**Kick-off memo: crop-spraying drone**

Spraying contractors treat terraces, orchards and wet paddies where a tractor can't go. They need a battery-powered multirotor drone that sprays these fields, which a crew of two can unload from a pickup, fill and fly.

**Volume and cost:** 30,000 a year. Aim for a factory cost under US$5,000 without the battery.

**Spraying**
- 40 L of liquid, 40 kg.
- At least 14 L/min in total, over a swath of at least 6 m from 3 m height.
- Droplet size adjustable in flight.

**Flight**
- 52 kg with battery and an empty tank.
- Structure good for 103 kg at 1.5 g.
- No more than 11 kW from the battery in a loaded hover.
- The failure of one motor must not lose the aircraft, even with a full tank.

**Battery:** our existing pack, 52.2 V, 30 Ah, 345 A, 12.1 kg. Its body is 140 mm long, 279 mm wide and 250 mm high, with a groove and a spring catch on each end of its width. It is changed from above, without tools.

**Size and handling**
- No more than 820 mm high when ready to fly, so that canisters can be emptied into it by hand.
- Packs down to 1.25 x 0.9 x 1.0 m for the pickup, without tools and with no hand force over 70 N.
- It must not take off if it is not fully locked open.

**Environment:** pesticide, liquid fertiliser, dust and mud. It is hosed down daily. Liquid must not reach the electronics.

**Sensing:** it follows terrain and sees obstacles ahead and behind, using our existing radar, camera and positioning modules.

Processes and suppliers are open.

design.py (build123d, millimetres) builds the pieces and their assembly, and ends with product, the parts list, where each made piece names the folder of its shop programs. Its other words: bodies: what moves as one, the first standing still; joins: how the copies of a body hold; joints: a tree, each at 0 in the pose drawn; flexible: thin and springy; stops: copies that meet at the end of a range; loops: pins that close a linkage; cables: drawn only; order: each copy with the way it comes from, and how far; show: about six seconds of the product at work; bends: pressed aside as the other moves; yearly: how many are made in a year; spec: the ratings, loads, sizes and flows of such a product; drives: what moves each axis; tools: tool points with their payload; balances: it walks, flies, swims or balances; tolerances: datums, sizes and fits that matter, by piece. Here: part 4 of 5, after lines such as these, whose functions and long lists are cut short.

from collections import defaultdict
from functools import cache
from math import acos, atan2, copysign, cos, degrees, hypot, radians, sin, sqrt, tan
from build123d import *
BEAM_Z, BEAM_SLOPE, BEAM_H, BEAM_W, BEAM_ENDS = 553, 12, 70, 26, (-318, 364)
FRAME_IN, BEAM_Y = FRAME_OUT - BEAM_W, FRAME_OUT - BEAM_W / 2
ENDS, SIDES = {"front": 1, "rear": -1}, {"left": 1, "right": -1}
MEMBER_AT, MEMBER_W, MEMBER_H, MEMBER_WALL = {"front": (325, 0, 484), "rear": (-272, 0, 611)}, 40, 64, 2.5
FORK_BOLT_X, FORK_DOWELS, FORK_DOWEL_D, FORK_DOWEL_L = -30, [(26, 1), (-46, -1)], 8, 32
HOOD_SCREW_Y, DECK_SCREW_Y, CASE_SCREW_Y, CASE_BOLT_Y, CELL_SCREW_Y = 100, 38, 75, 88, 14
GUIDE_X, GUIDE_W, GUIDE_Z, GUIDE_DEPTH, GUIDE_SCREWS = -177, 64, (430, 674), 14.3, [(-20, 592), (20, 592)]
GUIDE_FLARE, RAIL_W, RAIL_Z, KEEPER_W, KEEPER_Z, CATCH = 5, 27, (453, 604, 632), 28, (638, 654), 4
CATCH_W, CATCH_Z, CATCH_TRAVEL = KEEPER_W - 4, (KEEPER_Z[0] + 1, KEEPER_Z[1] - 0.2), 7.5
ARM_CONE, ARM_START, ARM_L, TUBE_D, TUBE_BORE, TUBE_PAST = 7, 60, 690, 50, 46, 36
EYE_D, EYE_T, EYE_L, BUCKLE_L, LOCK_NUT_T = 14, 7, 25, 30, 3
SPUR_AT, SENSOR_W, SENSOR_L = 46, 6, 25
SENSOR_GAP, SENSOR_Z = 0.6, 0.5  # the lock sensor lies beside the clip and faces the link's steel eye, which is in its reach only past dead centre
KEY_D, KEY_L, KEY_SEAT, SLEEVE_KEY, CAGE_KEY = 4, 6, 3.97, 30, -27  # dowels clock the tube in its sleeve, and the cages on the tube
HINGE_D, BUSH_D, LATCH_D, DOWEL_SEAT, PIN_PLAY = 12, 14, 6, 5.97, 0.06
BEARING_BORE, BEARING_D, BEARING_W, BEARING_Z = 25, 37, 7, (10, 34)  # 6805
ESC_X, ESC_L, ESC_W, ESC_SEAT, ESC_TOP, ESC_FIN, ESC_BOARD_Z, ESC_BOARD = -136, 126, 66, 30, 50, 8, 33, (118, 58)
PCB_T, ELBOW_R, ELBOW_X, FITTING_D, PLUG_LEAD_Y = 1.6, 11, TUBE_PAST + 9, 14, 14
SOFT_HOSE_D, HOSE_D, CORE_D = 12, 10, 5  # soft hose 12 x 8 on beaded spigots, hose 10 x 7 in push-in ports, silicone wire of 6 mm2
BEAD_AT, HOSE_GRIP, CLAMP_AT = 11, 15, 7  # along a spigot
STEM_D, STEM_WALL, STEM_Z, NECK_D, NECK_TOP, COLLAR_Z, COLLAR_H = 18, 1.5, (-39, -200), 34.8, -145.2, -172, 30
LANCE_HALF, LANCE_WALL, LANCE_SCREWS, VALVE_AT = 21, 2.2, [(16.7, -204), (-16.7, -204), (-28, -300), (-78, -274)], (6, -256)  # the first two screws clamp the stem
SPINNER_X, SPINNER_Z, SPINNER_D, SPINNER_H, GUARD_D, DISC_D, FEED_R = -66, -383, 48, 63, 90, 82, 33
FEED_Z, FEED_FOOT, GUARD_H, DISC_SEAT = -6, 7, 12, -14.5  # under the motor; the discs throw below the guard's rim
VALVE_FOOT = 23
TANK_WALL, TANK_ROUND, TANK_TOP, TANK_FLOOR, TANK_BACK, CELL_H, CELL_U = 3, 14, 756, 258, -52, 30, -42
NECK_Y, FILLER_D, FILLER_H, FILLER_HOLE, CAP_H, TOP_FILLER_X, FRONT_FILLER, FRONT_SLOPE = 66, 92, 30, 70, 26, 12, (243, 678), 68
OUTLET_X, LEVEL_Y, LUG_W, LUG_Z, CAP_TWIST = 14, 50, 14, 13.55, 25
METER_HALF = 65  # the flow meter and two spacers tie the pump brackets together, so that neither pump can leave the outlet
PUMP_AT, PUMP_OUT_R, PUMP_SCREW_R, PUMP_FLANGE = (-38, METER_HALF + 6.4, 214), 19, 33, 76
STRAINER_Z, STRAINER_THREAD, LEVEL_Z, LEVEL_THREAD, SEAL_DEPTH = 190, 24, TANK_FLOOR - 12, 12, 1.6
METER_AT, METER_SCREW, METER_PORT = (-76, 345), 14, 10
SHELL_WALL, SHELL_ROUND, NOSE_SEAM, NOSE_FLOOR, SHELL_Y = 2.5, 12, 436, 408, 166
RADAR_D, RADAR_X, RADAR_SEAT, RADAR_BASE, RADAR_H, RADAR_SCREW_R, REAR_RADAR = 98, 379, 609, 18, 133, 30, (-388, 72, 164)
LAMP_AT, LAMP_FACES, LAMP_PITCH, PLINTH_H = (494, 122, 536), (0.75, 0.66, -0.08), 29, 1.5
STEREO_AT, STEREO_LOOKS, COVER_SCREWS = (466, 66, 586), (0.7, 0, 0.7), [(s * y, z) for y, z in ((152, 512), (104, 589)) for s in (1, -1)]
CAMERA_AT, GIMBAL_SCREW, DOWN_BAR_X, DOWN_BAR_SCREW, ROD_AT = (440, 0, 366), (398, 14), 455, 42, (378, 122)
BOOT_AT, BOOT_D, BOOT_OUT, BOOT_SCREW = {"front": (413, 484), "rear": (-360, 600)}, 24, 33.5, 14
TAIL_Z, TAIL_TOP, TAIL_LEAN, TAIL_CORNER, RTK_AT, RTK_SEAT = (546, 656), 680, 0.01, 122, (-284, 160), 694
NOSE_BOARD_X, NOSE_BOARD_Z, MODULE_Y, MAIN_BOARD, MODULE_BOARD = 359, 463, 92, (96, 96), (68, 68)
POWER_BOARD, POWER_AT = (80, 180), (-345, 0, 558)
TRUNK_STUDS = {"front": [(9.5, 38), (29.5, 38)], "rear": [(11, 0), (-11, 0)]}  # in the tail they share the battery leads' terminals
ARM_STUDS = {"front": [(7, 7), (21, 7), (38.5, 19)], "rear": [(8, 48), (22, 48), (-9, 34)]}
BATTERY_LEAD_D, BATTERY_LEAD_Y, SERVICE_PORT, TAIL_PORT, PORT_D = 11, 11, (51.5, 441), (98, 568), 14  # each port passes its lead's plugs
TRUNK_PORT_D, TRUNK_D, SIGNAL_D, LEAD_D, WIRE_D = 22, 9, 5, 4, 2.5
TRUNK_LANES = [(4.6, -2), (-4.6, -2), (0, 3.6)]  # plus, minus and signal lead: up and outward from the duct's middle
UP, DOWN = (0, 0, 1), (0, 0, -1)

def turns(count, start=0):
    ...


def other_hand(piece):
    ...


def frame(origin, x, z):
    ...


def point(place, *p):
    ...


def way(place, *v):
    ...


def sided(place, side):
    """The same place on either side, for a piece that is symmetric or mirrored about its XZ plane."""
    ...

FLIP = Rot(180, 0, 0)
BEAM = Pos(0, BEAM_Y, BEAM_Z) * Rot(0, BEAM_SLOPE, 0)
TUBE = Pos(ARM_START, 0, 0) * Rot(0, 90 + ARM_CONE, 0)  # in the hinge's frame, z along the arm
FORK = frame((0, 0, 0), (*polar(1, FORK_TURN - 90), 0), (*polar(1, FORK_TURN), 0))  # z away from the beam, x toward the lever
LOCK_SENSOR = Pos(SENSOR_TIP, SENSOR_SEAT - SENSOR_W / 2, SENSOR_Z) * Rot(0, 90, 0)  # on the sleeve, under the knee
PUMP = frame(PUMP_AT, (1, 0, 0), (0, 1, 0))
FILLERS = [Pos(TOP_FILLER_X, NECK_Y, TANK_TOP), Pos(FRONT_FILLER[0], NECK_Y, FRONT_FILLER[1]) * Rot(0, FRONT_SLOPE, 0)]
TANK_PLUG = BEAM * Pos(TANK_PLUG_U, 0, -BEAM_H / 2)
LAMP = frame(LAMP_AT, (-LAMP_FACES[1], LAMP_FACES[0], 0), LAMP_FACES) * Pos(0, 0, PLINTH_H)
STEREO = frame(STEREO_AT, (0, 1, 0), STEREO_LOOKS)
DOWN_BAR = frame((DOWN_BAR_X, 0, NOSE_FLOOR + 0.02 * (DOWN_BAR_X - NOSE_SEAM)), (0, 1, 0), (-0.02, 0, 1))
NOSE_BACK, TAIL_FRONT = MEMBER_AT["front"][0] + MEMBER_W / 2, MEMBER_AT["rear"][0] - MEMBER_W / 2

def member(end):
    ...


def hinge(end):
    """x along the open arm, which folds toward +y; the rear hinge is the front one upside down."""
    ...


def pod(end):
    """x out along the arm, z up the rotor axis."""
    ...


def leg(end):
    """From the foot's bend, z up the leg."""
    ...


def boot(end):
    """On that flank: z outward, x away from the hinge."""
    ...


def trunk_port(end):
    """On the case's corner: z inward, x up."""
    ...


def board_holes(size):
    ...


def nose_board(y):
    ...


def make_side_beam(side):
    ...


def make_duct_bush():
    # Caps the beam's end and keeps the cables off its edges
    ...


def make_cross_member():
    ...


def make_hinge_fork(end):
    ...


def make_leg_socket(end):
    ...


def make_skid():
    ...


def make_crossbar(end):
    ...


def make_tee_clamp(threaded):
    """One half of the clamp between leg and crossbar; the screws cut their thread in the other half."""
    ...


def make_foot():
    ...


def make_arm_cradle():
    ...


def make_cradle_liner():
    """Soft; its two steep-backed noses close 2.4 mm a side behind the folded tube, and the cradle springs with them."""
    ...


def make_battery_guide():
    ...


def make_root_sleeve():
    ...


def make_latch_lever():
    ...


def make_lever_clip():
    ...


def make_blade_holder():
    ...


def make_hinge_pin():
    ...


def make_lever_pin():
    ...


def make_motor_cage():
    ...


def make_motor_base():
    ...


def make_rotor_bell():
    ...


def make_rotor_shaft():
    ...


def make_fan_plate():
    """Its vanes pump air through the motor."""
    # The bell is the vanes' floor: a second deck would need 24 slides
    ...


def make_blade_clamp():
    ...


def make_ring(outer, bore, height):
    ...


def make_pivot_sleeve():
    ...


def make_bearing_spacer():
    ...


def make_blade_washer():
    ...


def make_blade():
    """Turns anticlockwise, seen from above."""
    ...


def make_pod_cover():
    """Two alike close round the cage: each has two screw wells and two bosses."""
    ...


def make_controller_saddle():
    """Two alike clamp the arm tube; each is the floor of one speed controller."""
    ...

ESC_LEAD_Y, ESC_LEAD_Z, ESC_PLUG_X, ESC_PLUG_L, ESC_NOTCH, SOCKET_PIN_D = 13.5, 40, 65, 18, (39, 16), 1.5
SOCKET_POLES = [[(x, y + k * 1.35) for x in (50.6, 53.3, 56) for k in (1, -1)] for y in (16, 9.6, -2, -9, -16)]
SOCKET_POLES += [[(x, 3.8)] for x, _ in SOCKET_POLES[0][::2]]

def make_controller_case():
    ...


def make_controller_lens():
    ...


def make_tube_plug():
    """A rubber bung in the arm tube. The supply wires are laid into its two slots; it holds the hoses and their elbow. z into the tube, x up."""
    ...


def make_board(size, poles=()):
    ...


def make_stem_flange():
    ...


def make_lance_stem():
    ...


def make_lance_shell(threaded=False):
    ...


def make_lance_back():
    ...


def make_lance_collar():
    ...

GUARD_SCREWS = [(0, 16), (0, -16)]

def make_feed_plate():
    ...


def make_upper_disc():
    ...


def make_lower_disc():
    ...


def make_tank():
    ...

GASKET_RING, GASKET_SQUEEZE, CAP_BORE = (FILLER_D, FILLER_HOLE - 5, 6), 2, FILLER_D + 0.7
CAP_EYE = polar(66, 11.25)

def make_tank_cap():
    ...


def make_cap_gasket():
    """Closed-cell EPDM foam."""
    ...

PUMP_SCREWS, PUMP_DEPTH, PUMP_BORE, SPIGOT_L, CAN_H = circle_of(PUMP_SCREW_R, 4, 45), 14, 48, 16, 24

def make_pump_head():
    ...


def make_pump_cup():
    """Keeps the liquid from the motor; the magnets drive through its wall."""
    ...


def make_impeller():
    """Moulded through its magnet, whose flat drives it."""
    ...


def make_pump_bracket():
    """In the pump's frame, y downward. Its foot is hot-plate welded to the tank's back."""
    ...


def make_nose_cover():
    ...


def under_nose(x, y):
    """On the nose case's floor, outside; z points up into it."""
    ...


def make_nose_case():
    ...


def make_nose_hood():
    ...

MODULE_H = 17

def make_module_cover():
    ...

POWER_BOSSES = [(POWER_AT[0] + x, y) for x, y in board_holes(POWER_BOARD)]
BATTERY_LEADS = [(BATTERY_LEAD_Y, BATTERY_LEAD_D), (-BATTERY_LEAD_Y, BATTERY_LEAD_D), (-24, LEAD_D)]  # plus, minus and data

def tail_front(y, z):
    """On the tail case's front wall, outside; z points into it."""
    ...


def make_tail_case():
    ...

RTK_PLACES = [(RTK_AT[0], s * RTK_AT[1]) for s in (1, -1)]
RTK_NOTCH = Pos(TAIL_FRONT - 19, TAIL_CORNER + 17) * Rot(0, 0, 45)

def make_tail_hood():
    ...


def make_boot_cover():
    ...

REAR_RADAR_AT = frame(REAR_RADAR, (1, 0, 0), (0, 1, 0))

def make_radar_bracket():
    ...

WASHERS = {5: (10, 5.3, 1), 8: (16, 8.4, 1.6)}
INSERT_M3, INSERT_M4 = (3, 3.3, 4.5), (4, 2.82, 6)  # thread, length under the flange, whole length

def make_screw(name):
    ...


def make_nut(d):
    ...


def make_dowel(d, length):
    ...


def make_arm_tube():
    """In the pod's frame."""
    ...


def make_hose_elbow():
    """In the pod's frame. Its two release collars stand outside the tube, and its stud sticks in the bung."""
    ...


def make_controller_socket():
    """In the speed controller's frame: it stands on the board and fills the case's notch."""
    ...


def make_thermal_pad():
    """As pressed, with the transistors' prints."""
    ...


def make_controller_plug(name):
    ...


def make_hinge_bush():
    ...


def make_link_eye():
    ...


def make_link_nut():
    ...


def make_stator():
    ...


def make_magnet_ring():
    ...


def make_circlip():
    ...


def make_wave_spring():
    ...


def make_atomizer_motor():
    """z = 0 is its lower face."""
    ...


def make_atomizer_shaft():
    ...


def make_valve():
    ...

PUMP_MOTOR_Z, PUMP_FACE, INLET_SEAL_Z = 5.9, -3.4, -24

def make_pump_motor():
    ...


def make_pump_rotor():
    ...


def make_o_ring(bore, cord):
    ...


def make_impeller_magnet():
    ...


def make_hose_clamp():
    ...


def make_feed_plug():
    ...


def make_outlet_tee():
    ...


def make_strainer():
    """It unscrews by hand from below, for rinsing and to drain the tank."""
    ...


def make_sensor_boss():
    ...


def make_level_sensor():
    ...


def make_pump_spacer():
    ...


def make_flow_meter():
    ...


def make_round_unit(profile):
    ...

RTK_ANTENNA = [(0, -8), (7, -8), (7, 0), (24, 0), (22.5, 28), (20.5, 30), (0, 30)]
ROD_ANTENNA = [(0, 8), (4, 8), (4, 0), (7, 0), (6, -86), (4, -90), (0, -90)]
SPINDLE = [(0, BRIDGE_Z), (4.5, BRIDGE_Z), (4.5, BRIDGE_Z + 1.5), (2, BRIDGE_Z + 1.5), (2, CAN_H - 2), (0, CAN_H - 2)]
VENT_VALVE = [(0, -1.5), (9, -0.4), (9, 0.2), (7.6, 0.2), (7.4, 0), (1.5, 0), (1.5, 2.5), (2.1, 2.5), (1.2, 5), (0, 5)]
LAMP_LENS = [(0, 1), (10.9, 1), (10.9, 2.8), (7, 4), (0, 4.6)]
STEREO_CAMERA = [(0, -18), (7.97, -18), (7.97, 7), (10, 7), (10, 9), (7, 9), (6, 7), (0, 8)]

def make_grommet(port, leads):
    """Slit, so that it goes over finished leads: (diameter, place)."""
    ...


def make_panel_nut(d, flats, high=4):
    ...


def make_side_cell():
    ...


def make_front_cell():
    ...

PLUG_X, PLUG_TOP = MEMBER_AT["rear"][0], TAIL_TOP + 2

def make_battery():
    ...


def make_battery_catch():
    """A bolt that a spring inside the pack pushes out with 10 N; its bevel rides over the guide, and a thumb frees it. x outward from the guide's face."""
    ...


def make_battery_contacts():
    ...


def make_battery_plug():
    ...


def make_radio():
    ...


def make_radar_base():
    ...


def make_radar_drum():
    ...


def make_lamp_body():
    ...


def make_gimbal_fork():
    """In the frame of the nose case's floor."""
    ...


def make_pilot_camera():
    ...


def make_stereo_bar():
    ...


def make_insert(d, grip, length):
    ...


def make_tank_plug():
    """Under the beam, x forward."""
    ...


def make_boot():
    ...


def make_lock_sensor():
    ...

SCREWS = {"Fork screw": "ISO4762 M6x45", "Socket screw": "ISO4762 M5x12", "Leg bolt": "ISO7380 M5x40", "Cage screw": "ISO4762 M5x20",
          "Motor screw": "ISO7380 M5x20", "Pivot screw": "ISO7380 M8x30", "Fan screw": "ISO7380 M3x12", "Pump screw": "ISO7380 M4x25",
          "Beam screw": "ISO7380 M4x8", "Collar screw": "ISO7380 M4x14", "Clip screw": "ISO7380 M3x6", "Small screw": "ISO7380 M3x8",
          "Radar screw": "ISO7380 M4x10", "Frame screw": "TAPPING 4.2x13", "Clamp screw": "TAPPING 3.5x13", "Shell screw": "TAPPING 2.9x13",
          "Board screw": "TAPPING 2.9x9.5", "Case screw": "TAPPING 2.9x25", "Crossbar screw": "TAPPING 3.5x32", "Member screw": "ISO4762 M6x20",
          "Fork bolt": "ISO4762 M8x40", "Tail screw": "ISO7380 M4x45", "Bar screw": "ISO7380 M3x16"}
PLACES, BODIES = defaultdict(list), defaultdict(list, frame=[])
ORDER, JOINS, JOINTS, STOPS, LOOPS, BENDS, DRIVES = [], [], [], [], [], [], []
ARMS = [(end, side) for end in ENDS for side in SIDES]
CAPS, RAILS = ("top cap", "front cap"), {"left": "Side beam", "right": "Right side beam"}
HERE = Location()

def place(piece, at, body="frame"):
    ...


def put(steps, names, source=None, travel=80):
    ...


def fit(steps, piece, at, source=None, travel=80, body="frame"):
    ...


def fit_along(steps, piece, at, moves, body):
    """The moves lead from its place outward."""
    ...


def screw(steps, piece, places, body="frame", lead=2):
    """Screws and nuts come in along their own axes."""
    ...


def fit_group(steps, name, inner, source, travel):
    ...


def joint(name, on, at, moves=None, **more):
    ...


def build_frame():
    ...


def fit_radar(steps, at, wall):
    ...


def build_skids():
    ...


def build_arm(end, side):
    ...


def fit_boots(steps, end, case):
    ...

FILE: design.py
def build_nose():
    steps = []
    case = fit(steps, "Nose case", HERE)
    for s in (1, -1):
        JOINS.append([fit(steps, "Grommet", Pos(NOSE_BACK, s * SERVICE_PORT[0], SERVICE_PORT[1]) * Rot(0, 90, 0), (-1, 0, 0), 10), case, "snap"])
    fit_boots(steps, "front", case)
    floor = under_nose(GIMBAL_SCREW[0], 0)
    gimbal = [place("Gimbal fork", floor), place("Pilot camera", Pos(CAMERA_AT), "camera")]
    put(steps, gimbal, DOWN, 30)
    screw(steps, "Small screw", [floor * Pos(0, s * GIMBAL_SCREW[1], SHELL_WALL) for s in (1, -1)])
    joint("camera tilt", "frame", Pos(CAMERA_AT) * Rot(-90, 0, 0), "camera", range=[0, 90])
    DRIVES.append({"joint": "camera tilt", "by": gimbal, "rated": 0.05, "peak": 0.1, "speed": 90})
    for at in (under_nose(ROD_AT[0], s * ROD_AT[1]) for s in (1, -1)):
        fit(steps, "Rod antenna", at, -way(at), 20)
        screw(steps, "Rod nut", [at * Pos(0, 0, SHELL_WALL)])
    fit_group(ORDER, "nose case", steps, (1, 0, 0), 80)
    screw(ORDER, "Frame screw", [member("front") * Pos(MEMBER_W / 2 + SHELL_WALL, s * CASE_SCREW_Y) * Rot(0, 90, 0) for s in (1, -1)])
    fit(ORDER, "Distribution board", nose_board(0), (1, 0, 0), 100)
    screw(ORDER, "Board screw", [nose_board(0) * Pos(*p, PCB_T) for p in board_holes(MAIN_BOARD)])
    for board, at in (("Spray board", nose_board(MODULE_Y)), ("Avionics board", nose_board(-MODULE_Y))):
        fit(ORDER, board, at, (1, 0, 0), 100)
        fit(ORDER, "Module cover", at * Pos(0, 0, PCB_T), (1, 0, 0), 100)
        screw(ORDER, "Case screw", [at * Pos(*p, PCB_T + MODULE_H) for p in board_holes(MODULE_BOARD)])
    deck = member("front") * Pos(0, 0, MEMBER_H / 2)
    fit(ORDER, "Radio", deck, UP)
    screw(ORDER, "Frame screw", [deck * Pos(0, s * DECK_SCREW_Y, 3) for s in (1, -1)])
    steps = []
    hood, seam = fit(steps, "Nose hood", HERE), [Pos(NOSE_SEAM, *at) * Rot(0, 90, 0) for at in COVER_SCREWS]
    JOINS.extend([fit(steps, "Threaded insert", at * FLIP, (-1, 0, 0), 12), hood, "press"] for at in seam)
    fit_radar(steps, Pos(RADAR_X, 0, RADAR_SEAT), SHELL_WALL)
    fit_group(ORDER, "nose hood", steps, UP, 120)
    screw(ORDER, "Frame screw", [deck * Pos(0, s * HOOD_SCREW_Y, 2.5) for s in (1, -1)])
    steps = []
    cover = fit(steps, "Nose cover", HERE)
    for side in SIDES:
        lamp, eye = sided(LAMP, side), sided(STEREO, side)
        unit_parts = [place("Lamp body", lamp)] + [place("Lamp lens", lamp * Pos(k * LAMP_PITCH / 2, 0)) for k in (1, -1)]
        put(steps, unit_parts, way(lamp), 25)
        JOINS.extend([[unit_parts[0], cover, "glue"], [fit(steps, "Stereo camera", eye, way(eye), 35), cover, "glue"]])
    holes = [DOWN_BAR * Pos(k * DOWN_BAR_SCREW, 0) for k in (1, -1)]
    JOINS.extend([fit(steps, "Threaded insert", at * Pos(0, 0, SHELL_WALL - INSERT_M3[1]), way(at), 12), cover, "press"] for at in holes)
    fit(steps, "Stereo bar", DOWN_BAR, DOWN, 30)
    screw(steps, "Bar screw", [at * Pos(0, 0, -11) * FLIP for at in holes])
    fit_group(ORDER, "nose cover", steps, (1, 0, 0), 80)
    screw(ORDER, "Small screw", [at * Pos(0, 0, 3) for at in seam], lead=20)


def build_tail():
    steps, deck = [], member("rear") * Pos(0, 0, MEMBER_H / 2)
    case = fit(steps, "Tail case", HERE)
    JOINS.append([fit(steps, "Grommet", tail_front(*TAIL_PORT), (1, 0, 0), 10), case, "snap"])
    holes = [member("rear") * Pos(-MEMBER_W / 2, s * CASE_BOLT_Y) * Rot(0, -90, 0) for s in (1, -1)]
    JOINS.extend([fit(steps, "Case insert", at, way(at), 12), case, "press"] for at in holes)
    fit_boots(steps, "rear", case)
    fit(steps, "Power board", Pos(POWER_AT), UP, 120)
    screw(steps, "Board screw", [Pos(*p, POWER_AT[2] + PCB_T) for p in POWER_BOSSES])
    fit_group(ORDER, "tail case", steps, (-1, 0, 0), 80)
    screw(ORDER, "Tail screw", [at * Pos(0, 0, -MEMBER_W) * FLIP for at in holes])
    fit(ORDER, "Battery plug", HERE, UP)
    screw(ORDER, "Frame screw", [deck * Pos(0, s * DECK_SCREW_Y, 4) for s in (1, -1)])
    steps = []
    fit(steps, "Tail hood", HERE)
    for at in RTK_PLACES:
        fit(steps, "RTK antenna", Pos(*at, RTK_SEAT), UP, 20)
        screw(steps, "Antenna nut", [Pos(*at, RTK_SEAT - SHELL_WALL) * FLIP], lead=30)
    fit_group(ORDER, "tail hood", steps, UP, 80)
    screw(ORDER, "Frame screw", [deck * Pos(0, s * HOOD_SCREW_Y, 2.5) for s in (1, -1)])

def build_tank():
    steps = []
    tank = fit(steps, "Tank", HERE)
    tee = fit(steps, "Outlet tee", HERE, DOWN, 30)
    boss = fit(steps, "Sensor boss", Pos(OUTLET_X, LEVEL_Y, LEVEL_Z), DOWN, 30)
    brackets = [fit(steps, "Pump bracket", PUMP * Pos(0, 0, (METER_HALF + 1.7) * s - PUMP_AT[1]), (-1, 0, 0), 30) for s in SIDES.values()]
    JOINS.extend([fitting, tank, "weld"] for fitting in (tee, boss, *brackets))
    for piece, seal, mouth in (("Strainer", "Strainer seal", Pos(OUTLET_X, 0, STRAINER_Z)), ("Level sensor", "Sensor seal", Pos(OUTLET_X, LEVEL_Y, LEVEL_Z))):
        fit(steps, seal, mouth * Pos(0, 0, SEAL_DEPTH / 2), DOWN, 10)
        fit(steps, piece, mouth, DOWN, 70)
    for p, source in zip(PUMP_SCREWS[1::2], (DOWN, UP)):
        fit(steps, "Pump spacer", PUMP * Pos(*p, -PUMP_AT[1]), source, 14)
    for side in SIDES:
        at, pump, inner, wheel = sided(PUMP, side), f"{side} pump", [], []
        out = way(at)
        fit(steps, "Inlet seal", at * Pos(0, 0, INLET_SEAL_Z), out, 30)
        fit(steps, "Pump head", at, out, 40)
        screw(steps, "Hose clamp", [at * Pos(-PUMP_OUT_R, 0, -PUMP_DEPTH - 3 - CLAMP_AT) * Rot(0, 180, 0)])
        magnet, impeller = fit(wheel, "Impeller magnet", at, body=pump), fit(wheel, "Impeller", at, -out, 30, pump)
        cup = fit(inner, "Pump cup", at)
        fit(inner, "Pump seal", at * Pos(0, 0, -0.8), -out, 10)
        fit_group(inner, f"{side} impeller", wheel, -out, 40)
        JOINS.extend([[impeller, magnet, "overmould"], [fit(inner, "Impeller spindle", at, -out, 40), cup, "press"]])
        fit_group(steps, f"{side} pump cup", inner, out, 40)
        motor = [place("Pump motor", at * Pos(0, 0, PUMP_MOTOR_Z)), place("Pump rotor", at * Pos(0, 0, PUMP_MOTOR_Z), pump)]
        put(steps, motor, out, 30)
        screw(steps, "Pump screw", [at * Pos(*p, PUMP_MOTOR_Z + PUMP_FACE + 8) for p in PUMP_SCREWS])
        screw(steps, "Nut M4", [sided(PUMP * Pos(*p, METER_HALF - PUMP_AT[1]) * FLIP, side) for p in PUMP_SCREWS[::2]])
        joint(pump, "frame", at)
        DRIVES.append({"joint": pump, "by": motor, "rated": 0.06, "peak": 0.1, "speed": 57000})
    meter = Pos(METER_AT[0], 0, METER_AT[1])
    fit(steps, "Flow meter", meter, UP, 75)
    screw(steps, "Small screw", [meter * Pos(0, s * (METER_HALF + 3.4), k * METER_SCREW) * Rot(-90 * s, 0, 0) for s in (1, -1) for k in (1, -1)])
    screw(steps, "Hose clamp", [meter * Pos(0, s * METER_PORT, -22 - CLAMP_AT) * Rot(0, 180, 0) for s in (1, -1)])
    for neck, name, turn in zip(FILLERS, CAPS, turns(2)):
        roof, inner = neck * Pos(0, 0, FILLER_H + GASKET_RING[2] - GASKET_SQUEEZE), []
        cap = fit(inner, "Tank cap", roof * Pos(0, 0, 2.5 - CAP_H) * turn, body=name)
        gasket = fit(inner, "Cap gasket", neck * Pos(0, 0, FILLER_H - GASKET_SQUEEZE / 2), -way(neck), 30, name)
        JOINS.extend([[gasket, cap, "snap"], [fit(inner, "Vent valve", roof, -way(neck), 30, name), cap, "snap"]])
        fit_group(steps, name, inner, way(neck), 30)
        steps[-1]["turn"] = {"at": tuple(neck.position), "axis": tuple(way(neck)), "angle": CAP_TWIST - 2}
        joint(name, "frame", neck * Pos(0, 0, LUG_Z + 8), range=[0, CAP_TWIST], holds_by=[gasket, tank])
        STOPS.extend({"joint": name, "at": angle, "between": [cap, tank]} for angle in (0, CAP_TWIST))
    fit_group(ORDER, "tank", steps, UP, 520)
    JOINS.extend([tank, cell, "rests"] for cell in ("Side load cell-1", "Side load cell-2", "Front load cell-1"))


def build_battery():
    battery = place("Battery", HERE)
    put(ORDER, [battery, place("Battery contacts", HERE)], UP, 340)
    JOINS.extend([battery, guide, "rests"] for guide in ("Battery guide-1", "Battery guide-2"))
    for side, s in SIDES.items():  # the catches come down with the pack, pressed in, and spring out into the guides' windows
        name, at = f"{side} battery catch", frame((GUIDE_X, s * (FRAME_IN - GUIDE_DEPTH), 0), (0, s, 0), UP)
        catch = fit_along(ORDER, "Battery catch", at, [(0, -s * CATCH_TRAVEL, 0), (0, 0, 340)], name)
        joint(name, "frame", at * Pos(-2 * CATCH, 0, sum(CATCH_Z) / 2) * Rot(0, -90, 0), type="slide", range=[0, CATCH_TRAVEL], holds_by=[catch, battery])
        STOPS.extend({"joint": name, "at": end, "between": [catch, battery]} for end in (0, CATCH_TRAVEL))


build_frame()
build_skids()
for arm_end, arm_side in ARMS:
    build_arm(arm_end, arm_side)
build_nose()
build_tail()
build_tank()
build_battery()


# ---------------------------------------------------------------- cables and hoses

CABLES = []
BLACK, RED, HOSE = "black rubber", "#a3211b plastic", "#c9d6dc plastic"
FORE, AFT, PORT, STARBOARD = (1, 0, 0), (-1, 0, 0), (0, 1, 0), (0, -1, 0)
PHASE_D, LANCE_D = 11.5, 4.8
STUD_H, SOCKET_H, TAIL_SOCKETS = 9, 2, POWER_AT[0] - 33
SOCKET_TOP, SOCKET_FACE = (board + PCB_T + SOCKET_H for board in (POWER_AT[2], NOSE_BOARD_X))


def via(at, *points, body="frame"):
    """Points (place, heading) of a cable, given in the frame at."""
    return [(body, point(at, *p), way(at, *v).normalized()) for p, v in points]


def lay(d, finish, points, side="left"):
    s = SIDES[side]
    CABLES.append({"d": d, "finish": finish, "through": [[body, (p.X, p.Y * s, p.Z), (v.X, v.Y * s, v.Z)] for body, p, v in points]})


def through_root(end, side, rise, aside=0):
    """Out of the shell, through the boot, laid flat under the lever's heel, round the hinge pin and into the tube."""
    k, arm = ENDS[end], f"{end} {side} arm"
    wide, flat = (copysign(7.6, rise), aside / 3) if abs(aside) > CORE_D else (rise, aside)
    return (via(boot(end), ((aside, -k * rise, -45), UP), ((aside, -k * rise, 5), UP), ((-20, -k * rise, BOOT_OUT + aside), AFT), ((-56, -k * wide, BOOT_OUT - 2.5 + flat), AFT))
            + via(hinge(end) * FORK, ((0, k * wide, -30 + flat), AFT))
            + via(hinge(end), ((-8, 16 - aside, k * rise), (1, 0.1, 0)), body=arm) + via(hinge(end) * TUBE, ((-k * rise, 11 - aside, 10), UP), body=arm))


def stud(end, at, heading=UP):
    return via(nose_board(0) if end == "front" else Pos(POWER_AT), ((*at, PCB_T + STUD_H), heading))


def radio(y, z):
    return via(HERE, ((342, y, z), AFT))


def wire_arm(end, side):
    arm, at, (*feeds, minus) = f"{end} {side} arm", pod(end), ARM_STUDS[end]
    can = via(HERE, ((SOCKET_FACE, 17 + 5 * SIDES[side], 432), FORE) if end == "front" else ((TAIL_SOCKETS, 52, SOCKET_TOP), UP))
    plug = ESC_X + ESC_PLUG_X + ESC_PLUG_L
    for k, half, plus in zip((1, -1), (at, at * FLIP), feeds):
        wires = ((CORE_D, RED, stud(end, plus), 2.5, 2.5, -2.5), (CORE_D, BLACK, stud(end, minus), 2.5, -2.5, 2.5), (WIRE_D, BLACK, can, 1.3, -6.2, 6.3))
        for d, colour, start, rise, aside, lane in wires:
            y, z = PLUG_LEAD_Y + lane, lane - ESC_LEAD_Y
            lay(d, colour, start + through_root(end, side, rise * k, aside) + via(half, ((-120, y, 0), FORE), ((42, y, 0), FORE), ((63 - lane, 35, z / 2), (0, 1, -0.25)),
                ((42, 55, z), AFT), ((-26, 48, z), (-1, -0.15, 0)), ((plug, ESC_LEAD_Z, z), AFT), body=arm), side)
        lay(PHASE_D, BLACK, via(half, ((plug, ESC_LEAD_Z, ESC_LEAD_Y), (1, 0.2, 0)), ((-33, 46, 18), (1, 0.2, 0.5)), ((-10, 45.5, 33), (1, -0.1, 1.2)), ((0, 42, 60), UP), body=arm), side)
    socket = ((SOCKET_FACE, -87 * SIDES[side], 437), FORE) if end == "front" else ((TAIL_SOCKETS, 40, SOCKET_TOP), UP)
    lay(WIRE_D, BLACK, via(HERE, socket) + through_root(end, side, -5.6 * ENDS[end], 5.6)[:-1]
        + via(hinge(end), ((30, -10, -13.5), (1, -1.3, 0.3)), ((56, -33, SENSOR_Z), FORE), body=arm) + via(hinge(end) * LOCK_SENSOR, ((0, 0, -SENSOR_L), UP), body=arm), side)


def plumb_side(side):
    arm, at, (x, z) = f"rear {side} arm", pod("rear"), METER_AT
    lay(SOFT_HOSE_D, HOSE, via(PUMP, *(((-PUMP_OUT_R, 0, -PUMP_DEPTH - h), DOWN) for h in (5, 3 + HOSE_GRIP)))
        + via(HERE, ((-70, METER_PORT - 2, 250), (-0.35, 0, 1)), ((x, METER_PORT, z - 23 - HOSE_GRIP), UP), ((x, METER_PORT, z - 24), UP)), side)
    lay(HOSE_D, HOSE, via(HERE, ((x, METER_PORT, z + 36), UP), ((-70, 60, 468), (0, 1, 0.8)), ((-70, 155, 499), (-0.2, 1, 0.2)), ((-112, 190, 534), (-1, 0, 0.8)),
                          ((-205, 195, 592), (-1, 0.05, 0.2)), ((-238, 200, 591), (-1, 0.3, 0)))
        + via(hinge("rear"), ((0, -15, 11), FORE)) + via(hinge("rear"), ((5, -15, 11), (1, 0, -0.1)), body=arm) + via(hinge("rear") * TUBE, ((0, -8, 20), UP), body=arm)
        + via(at, ((-120, 0, ELBOW_R), FORE), ((ELBOW_X, 0, ELBOW_R), FORE), body=arm), side)
    lay(HOSE_D, HOSE, via(at, ((ELBOW_X, 0, -ELBOW_R), AFT), ((TUBE_PAST - 8, 0, -ELBOW_R), AFT), ((2.4, 0, STEM_Z[0] + 2), DOWN), ((2.4, 0, STEM_Z[1]), DOWN),
                          ((VALVE_AT[0], 0, VALVE_AT[1] + 26), DOWN), body=arm), side)
    lay(SOFT_HOSE_D, HOSE, via(at, *(((VALVE_AT[0], 0, VALVE_AT[1] - VALVE_FOOT - h), DOWN) for h in (2, HOSE_GRIP)), ((-13.5, 0, -327.5), (-1, 0, -0.6)),
                               *(((SPINNER_X + FEED_R, 0, SPINNER_Z + FEED_FOOT + h), DOWN) for h in (HOSE_GRIP, 1)), body=arm), side)
    top = SPINNER_Z + SPINNER_H + 6
    lay(LANCE_D, BLACK, stud("rear", (29, 20)) + through_root("rear", side, 0, 6.8)
        + via(at, ((-120, 0, -8), FORE), ((-26, 0, -8), FORE), ((-5, 0, -30), DOWN), ((-5, 0, STEM_Z[1] - 2), DOWN), ((-27, 0, -228), (-1, 0, -0.5)), ((-58, 0, -264), (-0.4, 0, -1)),
              ((SPINNER_X, 0, top), DOWN), body=arm), side)
    lay(WIRE_D, BLACK, via(at, ((SPINNER_X + 9, 0, top), UP), ((-54, 0, -278), (0.1, 0, 1)), ((-38, 0, -262), FORE), body=arm), side)
    lay(LEAD_D, BLACK, via(HERE, ((x, 48, z - 22), DOWN), ((-100, 63, 275), (0, 1, -1)), ((-92, 108, 228), (0.3, 0.3, -1)), ((PUMP_AT[0] - 28, 112, PUMP_AT[2]), FORE)), side)


def through_beam(rise, aside):
    """From inside the tail case, along the side beam's duct, into the nose case."""
    way_in, way_out = (via(BEAM, ((u, aside - 0.6, rise), (1, lean, 0))) for u, lean in zip(BEAM_ENDS, (0.3, -0.3)))
    return (via(HERE, ((-338 - aside, 95, 620 + rise), PORT)) + via(trunk_port("rear"), ((rise, aside, 1), DOWN)) + way_in
            + via(BEAM, *(((u, aside, rise), FORE) for u in (BEAM_ENDS[0] + 25, BEAM_ENDS[1] - 25))) + way_out + via(trunk_port("front"), ((rise, -aside, 1), (0, -0.2, 1))))


def wire_side(side):
    s = SIDES[side]
    for colour, lane, rear, front in zip((RED, BLACK), TRUNK_LANES, TRUNK_STUDS["rear"], TRUNK_STUDS["front"]):
        lay(TRUNK_D, colour, stud("rear", rear) + through_beam(*lane) + via(HERE, ((396, 85, 496 + lane[0]), (0.1, -1, 0.3))) + stud("front", front, DOWN), side)
    tail = (TAIL_SOCKETS + 10, 0, SOCKET_TOP) if s > 0 else (TAIL_SOCKETS, 12, SOCKET_TOP)
    lay(SIGNAL_D, BLACK, via(HERE, (tail, UP)) + through_beam(*TRUNK_LANES[2])
        + via(HERE, ((404, 116, 456), (0, -1, -0.4)), ((384, MODULE_Y, 445.5), AFT), ((SOCKET_FACE, MODULE_Y, 445.5), AFT)), side)
    lay(WIRE_D, BLACK, via(BEAM, ((CELL_U - 12, -13, 46), STARBOARD)) + via(HERE, ((-64, 140, 580), DOWN), ((-64, 110, 440), (0, -0.5, -1)), ((-66, 56, METER_AT[1] + 22), DOWN)), side)
    lay(WIRE_D, BLACK, via(HERE, ((*RTK_AT, RTK_SEAT - 8), DOWN)) + via(RTK_NOTCH, *(((x, 0, TAIL_Z[1] + 1.3), AFT) for x in (5, -4)))
        + via(HERE, ((-372, 70, 640), (-0.3, -1, -0.8)), ((TAIL_SOCKETS, 27, SOCKET_TOP), DOWN)), side)
    avionics = (SOCKET_FACE, -108 * s, 445), AFT
    lay(WIRE_D, BLACK, via(LAMP, ((-LAMP_PITCH / 2, 0, -14), DOWN)) + via(HERE, ((430, -100 * s + 25 * (s > 0), 452), (-1, -0.5 * (s > 0), -0.4)), avionics), side)
    lay(WIRE_D, BLACK, via(STEREO, ((0, 0, -18), DOWN)) + radio(22, 547), side)
    lay(WIRE_D, BLACK, via(under_nose(*ROD_AT), ((0, 0, 8), (1, 0, 0.6))) + via(HERE, ((390, 122, 445), UP), ((388, 100, 525), (0, -0.6, 1))) + radio(22, 535), side)


def wire_body():
    x, z = METER_AT
    for (y, d), colour, end in zip(BATTERY_LEADS, (RED, BLACK, BLACK), (*TRUNK_STUDS["rear"], (-23, -40))):
        lay(d, colour, via(HERE, *(((u, y, TAIL_Z[1] - d / 2 - 0.1), AFT) for u in (PLUG_X - 12, TAIL_FRONT - 7))) + via(Pos(POWER_AT), *(((*end, h), DOWN) for h in (42, PCB_T + SOCKET_H))))

    def socket(y, height):
        return (SOCKET_FACE, y, NOSE_BOARD_Z + height), AFT

    def jumper(d, a, b):
        lay(d, BLACK, via(HERE, ((SOCKET_FACE, *a), FORE), ((384, *a), FORE), ((402, (a[0] + b[0]) / 2, (a[1] + b[1]) / 2), (0, b[0] - a[0], b[1] - a[1])), ((384, *b), AFT), ((SOCKET_FACE, *b), AFT)))
    jumper(SIGNAL_D, (37, 447), (77, 437))
    jumper(WIRE_D, (5, 432), (109, 445.5))
    jumper(LEAD_D, (-33, 432), (-107, 437))
    lay(LEAD_D, BLACK, via(HERE, ((RADAR_X, 0, RADAR_SEAT - 8), DOWN), ((392, 0, 470), DOWN), socket(-13, -41)))
    lay(WIRE_D, BLACK, via(under_nose(GIMBAL_SCREW[0], 0), ((0, 0, 0), UP), ((0, 0, 5), UP)) + via(HERE, ((412, -3, 495), UP)) + radio(-8, 528))
    lay(WIRE_D, BLACK, via(DOWN_BAR, ((0, 0, 0), UP), ((0, 0, 5), UP)) + via(HERE, ((425, 4, 500), (-0.6, 0, 1))) + radio(8, 528))
    lay(LEAD_D, BLACK, via(HERE, ((342, -8, 545), FORE), ((424, -60, 500), (0, -0.4, -1)), ((386, -82, 446), (-1, 0, -0.1)), socket(-82, -17.5)))
    lay(SIGNAL_D, BLACK, via(HERE, ((SOCKET_FACE, 93, 437), FORE), ((384, 93, 437), FORE), ((404, 73, 436), STARBOARD), ((384, *SERVICE_PORT), AFT), ((340, *SERVICE_PORT), AFT), ((262, 122, 446), (-1, 0.9, 0.3)))
        + via(BEAM, ((190, -6, -39), AFT), ((-40, -6, -39), AFT)) + via(TANK_PLUG, ((20, 0, -14), AFT)))
    lay(SIGNAL_D, BLACK, via(TANK_PLUG, ((-13.5, 0, -32), DOWN)) + via(HERE, ((-92, 150, 462), (0.6, -0.8, -0.8)), ((x, 45, z + 22), DOWN)))
    lay(WIRE_D, BLACK, via(HERE, ((x + 8, 35, z - 22), DOWN), ((-30, 40, 236), (1, 0, -1)), ((2, 48, 222), FORE), ((OUTLET_X, LEVEL_Y, LEVEL_Z - 10), UP)))
    lay(SIGNAL_D, BLACK, via(member("front"), ((-MEMBER_W / 2 - 3, 0, -10), DOWN))
        + via(HERE, ((304, -20, 444), (0.3, -1, -0.4)), ((338, -SERVICE_PORT[0], SERVICE_PORT[1]), FORE), ((386, -SERVICE_PORT[0], SERVICE_PORT[1]), FORE), ((426, 30, 440), PORT),
              ((386, 109, 437), AFT), socket(109, -26)))
    lay(SIGNAL_D, BLACK, via(HERE, ((TAIL_SOCKETS, 3, SOCKET_TOP), UP), ((-362, 78, 580), (0.6, 1, 0)), ((-298, *TAIL_PORT), FORE), ((-290, *TAIL_PORT), FORE), ((-272, 120, 540), (-0.1, 0.8, -1)))
        + via(leg("rear"), ((0, -21, 380), DOWN), ((0, -16, 185), DOWN)) + via(HERE, ((-356, 165, 230), (-0.1, -0.4, -1))) + via(REAR_RADAR_AT, ((0, 0, 30), DOWN), ((0, 0, 8), DOWN)))


def tether_caps():
    top, front = ((at * Pos(CAP_EYE), name) for at, name in zip(PLACES["Tank cap"], CAPS))
    lay(2, "#e9e6e2 plastic", via(top[0], ((0, 0, 8), DOWN), ((0, 0, 1), DOWN), body=top[1]) + via(HERE, ((120, 76, TANK_TOP + 1.5), FORE), ((208, 60, TANK_TOP + 1.5), (1, -0.2, -0.3)))
        + via(front[0], ((0, 0, 1), UP), ((0, 0, 8), UP), body=front[1]))


for arm_end, arm_side in ARMS:
    wire_arm(arm_end, arm_side)
for arm_side in SIDES:
    plumb_side(arm_side)
    wire_side(arm_side)
wire_body()
tether_caps()


# ---------------------------------------------------------------- the product

PACK = "lithium battery pack 14S 52.2 V 30 Ah with protection, thermistor, fuse, power switch, CAN gauge and two spring catches"


def copies(piece, shape):
    return [at * shape for at in PLACES[piece]]


def made(folder, material, finish):
    return {"folder": folder, "material": material, "finish": finish}


def unit(name, finish, material, grams):
    return {"bought": name, "finish": finish, "material": material, "grams": grams}


def thread(d, pitch, start, stop, male=False):
    return {"male": male, "d": d, "pitch": pitch, "from": tuple(start), "to": tuple(stop)}


if __name__ == "__main__":
    assembly = Compound(children=[
        *copies("Side beam", make_side_beam("left")),  # Side beam
        *copies("Right side beam", make_side_beam("right")),  # Right side beam
        *copies("Duct bush", make_duct_bush()),  # Duct bush
        *copies("Cross member", make_cross_member()),  # Cross member
        *copies("Front left fork", make_hinge_fork("front")),  # Front left fork
        *copies("Front right fork", other_hand(make_hinge_fork("front"))),  # Front right fork
        *copies("Rear left fork", make_hinge_fork("rear")),  # Rear left fork
        *copies("Rear right fork", other_hand(make_hinge_fork("rear"))),  # Rear right fork
        *copies("Front left leg socket", make_leg_socket("front")),  # Front left leg socket
        *copies("Front right leg socket", other_hand(make_leg_socket("front"))),  # Front right leg socket
        *copies("Rear left leg socket", make_leg_socket("rear")),  # Rear left leg socket
        *copies("Rear right leg socket", other_hand(make_leg_socket("rear"))),  # Rear right leg socket
        *copies("Skid", make_skid()),  # Skid
        *copies("Front crossbar", make_crossbar("front")),  # Front crossbar
        *copies("Rear crossbar", make_crossbar("rear")),  # Rear crossbar
        *copies("Tee clamp", make_tee_clamp(False)),  # Tee clamp
        *copies("Tee clamp back", make_tee_clamp(True)),  # Tee clamp back
        *copies("Foot", make_foot()),  # Foot
        *copies("Arm cradle", make_arm_cradle()),  # Arm cradle
        *copies("Cradle liner", make_cradle_liner()),  # Cradle liner
        *copies("Battery guide", make_battery_guide()),  # Battery guide
        *copies("Root sleeve", make_root_sleeve()),  # Root sleeve
        *copies("Mirrored root sleeve", other_hand(make_root_sleeve())),  # Mirrored root sleeve
        *copies("Latch lever", make_latch_lever()),  # Latch lever
        *copies("Lever clip", make_lever_clip()),  # Lever clip
        *copies("Blade holder", make_blade_holder()),  # Blade holder
        *copies("Tube plug", make_tube_plug()),  # Tube plug
        *copies("Hinge pin", make_hinge_pin()),  # Hinge pin
        *copies("Lever pin", make_lever_pin()),  # Lever pin
        *copies("Motor cage", make_motor_cage()),  # Motor cage
        *copies("Motor base", make_motor_base()),  # Motor base
        *copies("Rotor bell", make_rotor_bell()),  # Rotor bell
        *copies("Rotor shaft", make_rotor_shaft()),  # Rotor shaft
        *copies("Bearing spacer", make_bearing_spacer()),  # Bearing spacer
        *copies("Fan plate", make_fan_plate()),  # Fan plate
        *copies("Blade clamp", make_blade_clamp()),  # Blade clamp
        *copies("Pivot sleeve", make_pivot_sleeve()),  # Pivot sleeve
        *copies("Friction washer", make_blade_washer()),  # Friction washer
        *copies("CCW blade", make_blade()),  # CCW blade
        *copies("CW blade", other_hand(make_blade())),  # CW blade
        *copies("Pod cover", make_pod_cover()),  # Pod cover
        *copies("Controller saddle", make_controller_saddle()),  # Controller saddle
        *copies("Controller case", make_controller_case()),  # Controller case
        *copies("Controller lens", make_controller_lens()),  # Controller lens
        *copies("Controller board", make_board(ESC_BOARD, SOCKET_POLES)),  # Controller board
        *copies("Stem flange", make_stem_flange()),  # Stem flange
        *copies("Lance stem", make_lance_stem()),  # Lance stem
        *copies("Lance shell", make_lance_shell()),  # Lance shell
        *copies("Lance back", make_lance_back()),  # Lance back
        *copies("Lance collar", make_lance_collar()),  # Lance collar
        *copies("Feed plate", make_feed_plate()),  # Feed plate
        *copies("Upper disc", make_upper_disc()),  # Upper disc
        *copies("Lower disc", make_lower_disc()),  # Lower disc
        *copies("Tank", make_tank()),  # Tank
        *copies("Tank cap", make_tank_cap()),  # Tank cap
        *copies("Cap gasket", make_cap_gasket()),  # Cap gasket
        *copies("Pump head", make_pump_head()),  # Pump head
        *copies("Pump cup", make_pump_cup()),  # Pump cup
        *copies("Impeller", make_impeller()),  # Impeller
        *copies("Pump bracket", make_pump_bracket()),  # Pump bracket
        *copies("Nose cover", make_nose_cover()),  # Nose cover
        *copies("Nose case", make_nose_case()),  # Nose case
        *copies("Nose hood", make_nose_hood()),  # Nose hood
        *copies("Module cover", make_module_cover()),  # Module cover
        *copies("Tail case", make_tail_case()),  # Tail case
        *copies("Tail hood", make_tail_hood()),  # Tail hood
        *copies("Boot cover", make_boot_cover()),  # Boot cover
        *copies("Radar bracket", make_radar_bracket()),  # Radar bracket
        *copies("Distribution board", make_board(MAIN_BOARD)),  # Distribution board
        *copies("Spray board", make_board(MODULE_BOARD)),  # Spray board
        *copies("Avionics board", make_board(MODULE_BOARD)),  # Avionics board
        *copies("Power board", make_board(POWER_BOARD)),  # Power board
        *copies("Arm tube", make_arm_tube()),  # Arm tube
        *copies("Hose elbow", make_hose_elbow()),  # Hose elbow
        *copies("Hinge bush", make_hinge_bush()),  # Hinge bush
        *copies("Stator", make_stator()),  # Stator
        *copies("Magnet ring", make_magnet_ring()),  # Magnet ring
        *copies("Bearing outer", make_ring(BEARING_D, 29, BEARING_W)),  # Bearing outer
        *copies("Bearing inner", make_ring(28.8, BEARING_BORE, BEARING_W)),  # Bearing inner
        *copies("Circlip", make_circlip()),  # Circlip
        *copies("Link dowel", make_dowel(LATCH_D, 16)),  # Link dowel
        *copies("Knee dowel", make_dowel(LATCH_D, 30)),  # Knee dowel
        *copies("Tube dowel", make_dowel(KEY_D, KEY_L)),  # Tube dowel
        *copies("Fork dowel", make_dowel(FORK_DOWEL_D, FORK_DOWEL_L)),  # Fork dowel
        *copies("Link eye", make_link_eye()),  # Link eye
        *copies("Left-hand link eye", make_link_eye()),  # Left-hand link eye
        *copies("Link nut", make_link_nut()),  # Link nut
        *copies("Motor plug", make_controller_plug("Motor plug")),  # Motor plug
        *copies("Supply plug", make_controller_plug("Supply plug")),  # Supply plug
        *copies("Controller socket", make_controller_socket()),  # Controller socket
        *copies("Thermal pad", make_thermal_pad()),  # Thermal pad
        *copies("Lock nut", make_panel_nut(6, 10, LOCK_NUT_T)),  # Lock nut
        *copies("Left-hand lock nut", make_panel_nut(6, 10, LOCK_NUT_T)),  # Left-hand lock nut
        *copies("Impeller spindle", make_round_unit(SPINDLE)),  # Impeller spindle
        *copies("Wave spring", make_wave_spring()),  # Wave spring
        *copies("Feed plug", make_feed_plug()),  # Feed plug
        *copies("Hose clamp", make_hose_clamp()),  # Hose clamp
        *copies("Vent valve", make_round_unit(VENT_VALVE)),  # Vent valve
        *copies("Inlet seal", make_o_ring(14.5, 1.5)),  # Inlet seal
        *copies("Grommet", make_grommet(PORT_D, [(SIGNAL_D, (0, 0))])),  # Grommet
        *copies("Trunk grommet", make_grommet(TRUNK_PORT_D, zip((TRUNK_D, TRUNK_D, SIGNAL_D), TRUNK_LANES))),  # Trunk grommet
        *copies("Nut M5", make_nut(5)),  # Nut M5
        *copies("Nut M4", make_nut(4)),  # Nut M4
        *copies("Nut M8", make_nut(8)),  # Nut M8
        *copies("Washer M8", make_ring(*WASHERS[8])),  # Washer M8
        *copies("Washer M5", make_ring(*WASHERS[5])),  # Washer M5
        *copies("Atomizer motor", make_atomizer_motor()),  # Atomizer motor
        *copies("Atomizer shaft", make_atomizer_shaft()),  # Atomizer shaft
        *copies("Solenoid valve", make_valve()),  # Solenoid valve
        *copies("Pump motor", make_pump_motor()),  # Pump motor
        *copies("Pump rotor", make_pump_rotor()),  # Pump rotor
        *copies("Impeller magnet", make_impeller_magnet()),  # Impeller magnet
        *copies("Pump seal", make_o_ring(PUMP_BORE, 2)),  # Pump seal
        *copies("Outlet tee", make_outlet_tee()),  # Outlet tee
        *copies("Pump spacer", make_pump_spacer()),  # Pump spacer
        *copies("Strainer", make_strainer()),  # Strainer
        *copies("Strainer seal", make_o_ring(STRAINER_THREAD, 2)),  # Strainer seal
        *copies("Flow meter", make_flow_meter()),  # Flow meter
        *copies("Level sensor", make_level_sensor()),  # Level sensor
        *copies("Sensor seal", make_o_ring(LEVEL_THREAD, 2)),  # Sensor seal
        *copies("Sensor boss", make_sensor_boss()),  # Sensor boss
        *copies("Side load cell", make_side_cell()),  # Side load cell
        *copies("Front load cell", make_front_cell()),  # Front load cell
        *copies("Battery", make_battery()),  # Battery
        *copies("Battery contacts", make_battery_contacts()),  # Battery contacts
        *copies("Battery catch", make_battery_catch()),  # Battery catch
        *copies("Battery plug", make_battery_plug()),  # Battery plug
        *copies("Radio", make_radio()),  # Radio
        *copies("Radar base", make_radar_base()),  # Radar base
        *copies("Radar drum", make_radar_drum()),  # Radar drum
        *copies("RTK antenna", make_round_unit(RTK_ANTENNA)),  # RTK antenna
        *copies("Antenna nut", make_panel_nut(14, 17)),  # Antenna nut
        *copies("Rod antenna", make_round_unit(ROD_ANTENNA)),  # Rod antenna
        *copies("Rod nut", make_panel_nut(8, 11)),  # Rod nut
        *copies("Stereo camera", make_round_unit(STEREO_CAMERA)),  # Stereo camera
        *copies("Stereo bar", make_stereo_bar()),  # Stereo bar
        *copies("Threaded insert", make_insert(*INSERT_M3)),  # Threaded insert
        *copies("Case insert", make_insert(*INSERT_M4)),  # Case insert
        *copies("Lamp body", make_lamp_body()),  # Lamp body
        *copies("Lamp lens", make_round_unit(LAMP_LENS)),  # Lamp lens
        *copies("Gimbal fork", make_gimbal_fork()),  # Gimbal fork
        *copies("Pilot camera", make_pilot_camera()),  # Pilot camera
        *copies("Tank plug", make_tank_plug()),  # Tank plug
        *copies("Boot", make_boot()),  # Boot
        *copies("Lock sensor", make_lock_sensor()),  # Lock sensor
        *copies("Fork screw", make_screw(SCREWS["Fork screw"])),  # Fork screw
        *copies("Socket screw", make_screw(SCREWS["Socket screw"])),  # Socket screw
        *copies("Leg bolt", make_screw(SCREWS["Leg bolt"])),  # Leg bolt
        *copies("Cage screw", make_screw(SCREWS["Cage screw"])),  # Cage screw
        *copies("Motor screw", make_screw(SCREWS["Motor screw"])),  # Motor screw
        *copies("Pivot screw", make_screw(SCREWS["Pivot screw"])),  # Pivot screw
        *copies("Fan screw", make_screw(SCREWS["Fan screw"])),  # Fan screw
        *copies("Pump screw", make_screw(SCREWS["Pump screw"])),  # Pump screw
        *copies("Beam screw", make_screw(SCREWS["Beam screw"])),  # Beam screw
        *copies("Collar screw", make_screw(SCREWS["Collar screw"])),  # Collar screw
        *copies("Clip screw", make_screw(SCREWS["Clip screw"])),  # Clip screw
        *copies("Small screw", make_screw(SCREWS["Small screw"])),  # Small screw
        *copies("Radar screw", make_screw(SCREWS["Radar screw"])),  # Radar screw
        *copies("Frame screw", make_screw(SCREWS["Frame screw"])),  # Frame screw
        *copies("Clamp screw", make_screw(SCREWS["Clamp screw"])),  # Clamp screw
        *copies("Shell screw", make_screw(SCREWS["Shell screw"])),  # Shell screw
        *copies("Board screw", make_screw(SCREWS["Board screw"])),  # Board screw
        *copies("Case screw", make_screw(SCREWS["Case screw"])),  # Case screw
        *copies("Fork bolt", make_screw(SCREWS["Fork bolt"])),  # Fork bolt
        *copies("Bar screw", make_screw(SCREWS["Bar screw"])),  # Bar screw
        *copies("Tail screw", make_screw(SCREWS["Tail screw"])),  # Tail screw
        *copies("Member screw", make_screw(SCREWS["Member screw"])),  # Member screw
        *copies("Crossbar screw", make_screw(SCREWS["Crossbar screw"])),  # Crossbar screw
    ])

product = {
    "name": "Coaxial eight-rotor crop-spraying drone, 40 L",
    "yearly": 30000,
    "pieces": {
        "Side beam": made("side_beam", "aluminium 6061-T6", "#1b1c1e paint"),
        "Right side beam": made("right_side_beam", "aluminium 6061-T6", "#1b1c1e paint"),

        "Duct bush": made("duct_bush", "TPU", "black rubber"),
        "Cross member": made("cross_member", "aluminium 6061-T6", "#1b1c1e paint"),
        "Front left fork": made("front_left_fork", "aluminium A380", "#1b1c1e paint"),
        "Front right fork": made("front_right_fork", "aluminium A380", "#1b1c1e paint"),
        "Rear left fork": made("rear_left_fork", "aluminium A380", "#1b1c1e paint"),
        "Rear right fork": made("rear_right_fork", "aluminium A380", "#1b1c1e paint"),
        "Front left leg socket": made("front_left_leg_socket", "aluminium A380", "#1b1c1e paint"),
        "Front right leg socket": made("front_right_leg_socket", "aluminium A380", "#1b1c1e paint"),
        "Rear left leg socket": made("rear_left_leg_socket", "aluminium A380", "#1b1c1e paint"),
        "Rear right leg socket": made("rear_right_leg_socket", "aluminium A380", "#1b1c1e paint"),
        "Skid": made("skid", "aluminium 6061-T6", "#1b1c1e paint"),
        "Front crossbar": made("front_crossbar", "aluminium 6061-T6", "#1b1c1e paint"),
        "Rear crossbar": made("rear_crossbar", "aluminium 6061-T6", "#1b1c1e paint"),
        "Tee clamp": made("tee_clamp", "PA6-GF30", "#1d1e20 plastic"),
        "Tee clamp back": made("tee_clamp_back", "PA6-GF30", "#1d1e20 plastic"),
        "Foot": made("foot", "PA6-GF30", "#1d1e20 plastic"),
        "Arm cradle": made("arm_cradle", "PA6-GF30", "#1d1e20 plastic"),
        "Cradle liner": made("cradle_liner", "TPU", "black rubber"),
        "Battery guide": made("battery_guide", "PA6-GF30", "#1d1e20 plastic"),
        "Root sleeve": made("root_sleeve", "aluminium A380", "#1b1c1e paint"),
        "Mirrored root sleeve": made("mirrored_root_sleeve", "aluminium A380", "#1b1c1e paint"),
        "Latch lever": made("latch_lever", "aluminium A380", "#1b1c1e paint"),
        "Lever clip": made("lever_clip", "PA6", "#1d1e20 plastic") | {"flexible": True},
        "Blade holder": made("blade_holder", "PA6-GF30", "#1d1e20 plastic"),
        "Tube plug": made("tube_plug", "rubber EPDM", "black rubber"),
        "Hinge pin": made("hinge_pin", "bolt steel 23MnB4", "zinc steel"),
        "Lever pin": made("lever_pin", "bolt steel 23MnB4", "zinc steel"),
        "Motor cage": made("motor_cage", "aluminium 6061-T6", "aluminium"),
        "Motor base": made("motor_base", "aluminium A380", "#1b1c1e paint"),
        "Rotor bell": made("rotor_bell", "aluminium A380", "#303236 paint"),
        "Rotor shaft": made("rotor_shaft", "stainless steel 303", "stainless steel"),
        "Bearing spacer": made("bearing_spacer", "aluminium 6061-T6", "aluminium"),
        "Fan plate": made("fan_plate", "PA6-GF30", "#1d1e20 plastic"),
        "Blade clamp": made("blade_clamp", "aluminium 6061-T6", "#1b1c1e paint"),
        "Pivot sleeve": made("pivot_sleeve", "sintered stainless steel", "stainless steel"),
        "Friction washer": made("friction_washer", "PET", "#d9cba8 plastic"),
        "CCW blade": made("ccw_blade", "PA6-GF30", "#c4c2be plastic"),
        "CW blade": made("cw_blade", "PA6-GF30", "#c4c2be plastic"),
        "Pod cover": made("pod_cover", "PP", "#26272a plastic"),
        "Controller saddle": made("controller_saddle", "PA6-GF30", "#1d1e20 plastic"),
        "Controller case": made("controller_case", "aluminium A380", "#2b2c2f paint"),
        "Controller lens": made("controller_lens", "PC", "clear"),
        "Controller board": made("controller_board", "FR4", "green"),
        "Stem flange": made("stem_flange", "aluminium 6061-T6", "aluminium"),
        "Lance stem": made("lance_stem", "aluminium 6061-T6", "#1b1c1e paint"),
        "Lance shell": made("lance_shell", "PA6-GF30", "#1d1e20 plastic"),
        "Lance back": made("lance_back", "PA6-GF30", "#1d1e20 plastic"),
        "Lance collar": made("lance_collar", "PA6-GF30", "#1d1e20 plastic"),
        "Feed plate": made("feed_plate", "PP-GF30", "#1d1e20 plastic"),
        "Upper disc": made("upper_disc", "PP-GF30", "#1d1e20 plastic"),
        "Lower disc": made("lower_disc", "PP-GF30", "#1d1e20 plastic"),
        "Tank": made("tank", "HDPE", "#e9e6e2 plastic"),
        "Tank cap": made("tank_cap", "PP", "#3a3633 plastic"),
        "Cap gasket": made("cap_gasket", "foam", "black rubber"),
        "Pump head": made("pump_head", "PP-GF30", "#1d1e20 plastic"),
        "Pump cup": made("pump_cup", "PP-GF30", "#1d1e20 plastic"),
        "Impeller": made("impeller", "PP-GF30", "#1d1e20 plastic"),
        "Pump bracket": made("pump_bracket", "HDPE", "#1d1e20 plastic"),
        "Nose cover": made("nose_cover", "ASA", "#9a9ea4 plastic"),
        "Nose case": made("nose_case", "ASA", "#9a9ea4 plastic"),
        "Nose hood": made("nose_hood", "ASA", "#9a9ea4 plastic"),
        "Module cover": made("module_cover", "aluminium A380", "#2b2c2f paint"),
        "Tail case": made("tail_case", "ASA", "#9a9ea4 plastic"),
        "Tail hood": made("tail_hood", "ASA", "#9a9ea4 plastic"),
        "Boot cover": made("boot_cover", "ASA", "#6f7277 plastic"),
        "Radar bracket": made("radar_bracket", "PA6-GF30", "#1d1e20 plastic"),
        "Distribution board": made("distribution_board", "FR4", "green"),
        "Spray board": made("spray_board", "FR4", "green"),
        "Avionics board": made("avionics_board", "FR4", "green"),
        "Power board": made("power_board", "FR4", "green"),
        "Arm tube": unit("roll-wrapped carbon fibre tube 50 x 46", "#232427 plastic", "carbon fibre", 335),
        "Hose elbow": unit("push-in return bend for 10 mm hose", "#c9cbc8 plastic", "PP", 6),
        "Hinge bush": unit("flanged PTFE-lined bronze bush 12 x 14 x 7", "brass", "phosphor bronze", 4),
        "Stator": unit("frameless outer-rotor motor 10033, 48 rpm/V, 52 V 4000 W", "copper", "steel", 950),
        "Magnet ring": unit("frameless outer-rotor motor 10033, 48 rpm/V, 52 V 4000 W", "steel", "steel", 350),
        "Bearing outer": {"bought": "BEARING 6805"},
        "Bearing inner": {"bought": "BEARING 6805"},
        "Circlip": unit("circlip DIN 471 25 x 1.2", "stainless steel", "stainless spring steel 301", 2) | {"flexible": True},
        "Link dowel": unit("hardened dowel ISO 8734 6 x 16", "stainless steel", "stainless steel 420", 3.5),
        "Knee dowel": unit("hardened dowel ISO 8734 6 x 30", "stainless steel", "stainless steel 420", 6.5),
        "Link eye": unit("eye bolt DIN 444 LB M6 x 25, 8.8 zinc-plated", "zinc steel", "steel", 9)
        | {"threads": [thread(6, 1, (8, 0, 0), (EYE_L, 0, 0), True)]},
        "Left-hand link eye": unit("eye bolt DIN 444 LB M6 x 25, left-hand, 8.8 zinc-plated", "zinc steel", "steel", 9)
        | {"threads": [thread(6, 1, (8, 0, 0), (EYE_L, 0, 0), True)]},
        "Link nut": unit("hexagon turnbuckle nut DIN 1479 M6", "stainless steel", "stainless steel 304", 14)
        | {"threads": [thread(6, 1, (0, 0, 0), (BUCKLE_L, 0, 0))]},
        "Impeller spindle": unit("ceramic pump spindle 4 mm with thrust collar", "#e9e6e2 plastic", "ceramic", 1.6),
        "Wave spring": unit("wave spring washer 13 x 24 x 0.3, free height 2, 60 N/mm", "stainless steel", "stainless spring steel 301", 0.8)
        | {"flexible": True},
        "Feed plug": {"bought": "ISO4026 M8x8", "finish": "stainless steel"},
        "Hose clamp": unit("spring hose clamp 12 mm", "stainless steel", "stainless spring steel 301", 1.5),
        "Vent valve": unit("umbrella valve 18 mm", "black rubber", "rubber FKM", 0.5),
        "Inlet seal": {"bought": "ORING 14.5x1.5", "material": "rubber FKM"},
        "Grommet": unit("slit cable grommet 5 x 14", "black rubber", "rubber EPDM", 1.1),
        "Nut M5": {"bought": "ISO7040 M5", "finish": "stainless steel"},
        "Nut M8": {"bought": "ISO7040 M8"},
        "Atomizer motor": unit("sealed brushless atomizer motor 52 V 500 W with driver", "#1b1c1e paint", "aluminium", 170)
        | {"threads": [thread(3, 0.5, (*at, 0), (*at, 8)) for at in GUARD_SCREWS]},
        "Atomizer shaft": unit("sealed brushless atomizer motor 52 V 500 W with driver", "stainless steel", "stainless steel 316", 13)
        | {"threads": [thread(5, 0.8, (0, 0, DISC_SEAT - 4.5), (0, 0, DISC_SEAT - 13), True)]},
        "Solenoid valve": unit("solenoid valve 12 V 6 W, 6 mm bore", "#1d1e20 plastic", "PP", 70),
        "Pump motor": unit("magnetic-drive pump motor 52 V 60 W with driver", "#1b1c1e paint", "aluminium", 210),
        "Pump rotor": unit("magnetic-drive pump motor 52 V 60 W with driver", "steel", "steel", 80),
        "Impeller magnet": unit("encapsulated ring magnet 25 x 10 x 13 with a flat", "#55575a plastic", "ferrite", 26),
        "Pump seal": {"bought": "ORING 48x2", "material": "rubber FKM"},
        "Outlet tee": unit("weld-on tank outlet with strainer bowl and tee, 15 mm bore", "#1d1e20 plastic", "HDPE", 48)
        | {"threads": [thread(STRAINER_THREAD, 2, (OUTLET_X, 0, STRAINER_Z + SEAL_DEPTH), (OUTLET_X, 0, STRAINER_Z + 14))]},
        "Flow meter": unit("two-channel electromagnetic flow meter 12 V 1 W", "#1d1e20 plastic", "PP", 190)
        | {"threads": [thread(3, 0.5, (0, s * METER_HALF, k * METER_SCREW), (0, s * (METER_HALF - 9), k * METER_SCREW)) for s in (1, -1) for k in (1, -1)]},
        "Level sensor": unit("Hall level sensor 12 V, M12 x 1.5", "#1d1e20 plastic", "PP", 15)
        | {"threads": [thread(LEVEL_THREAD, 1.5, (0, 0, SEAL_DEPTH), (0, 0, 15), True)]},
        "Side load cell": unit("compression load cell 50 kg with amplifier, 12 V", "#1b1c1e paint", "aluminium", 60),
        "Front load cell": unit("beam load cell 50 kg with amplifier, 12 V", "#1b1c1e paint", "aluminium", 75),
        "Battery": unit(PACK, "#222326 plastic", "PC", 12000),
        "Battery contacts": unit(PACK, "brass", "brass C260", 100),
        "Battery catch": unit(PACK, "#45484c plastic", "PA6", 10),
        "Battery plug": unit("blade battery connector 60 V 400 A", "brass", "PBT-GF30", 160),
        "Radio": unit("radio link and vision module with four coaxial camera ports, 12 V 12 W", "#2b2c2f paint", "aluminium", 140),
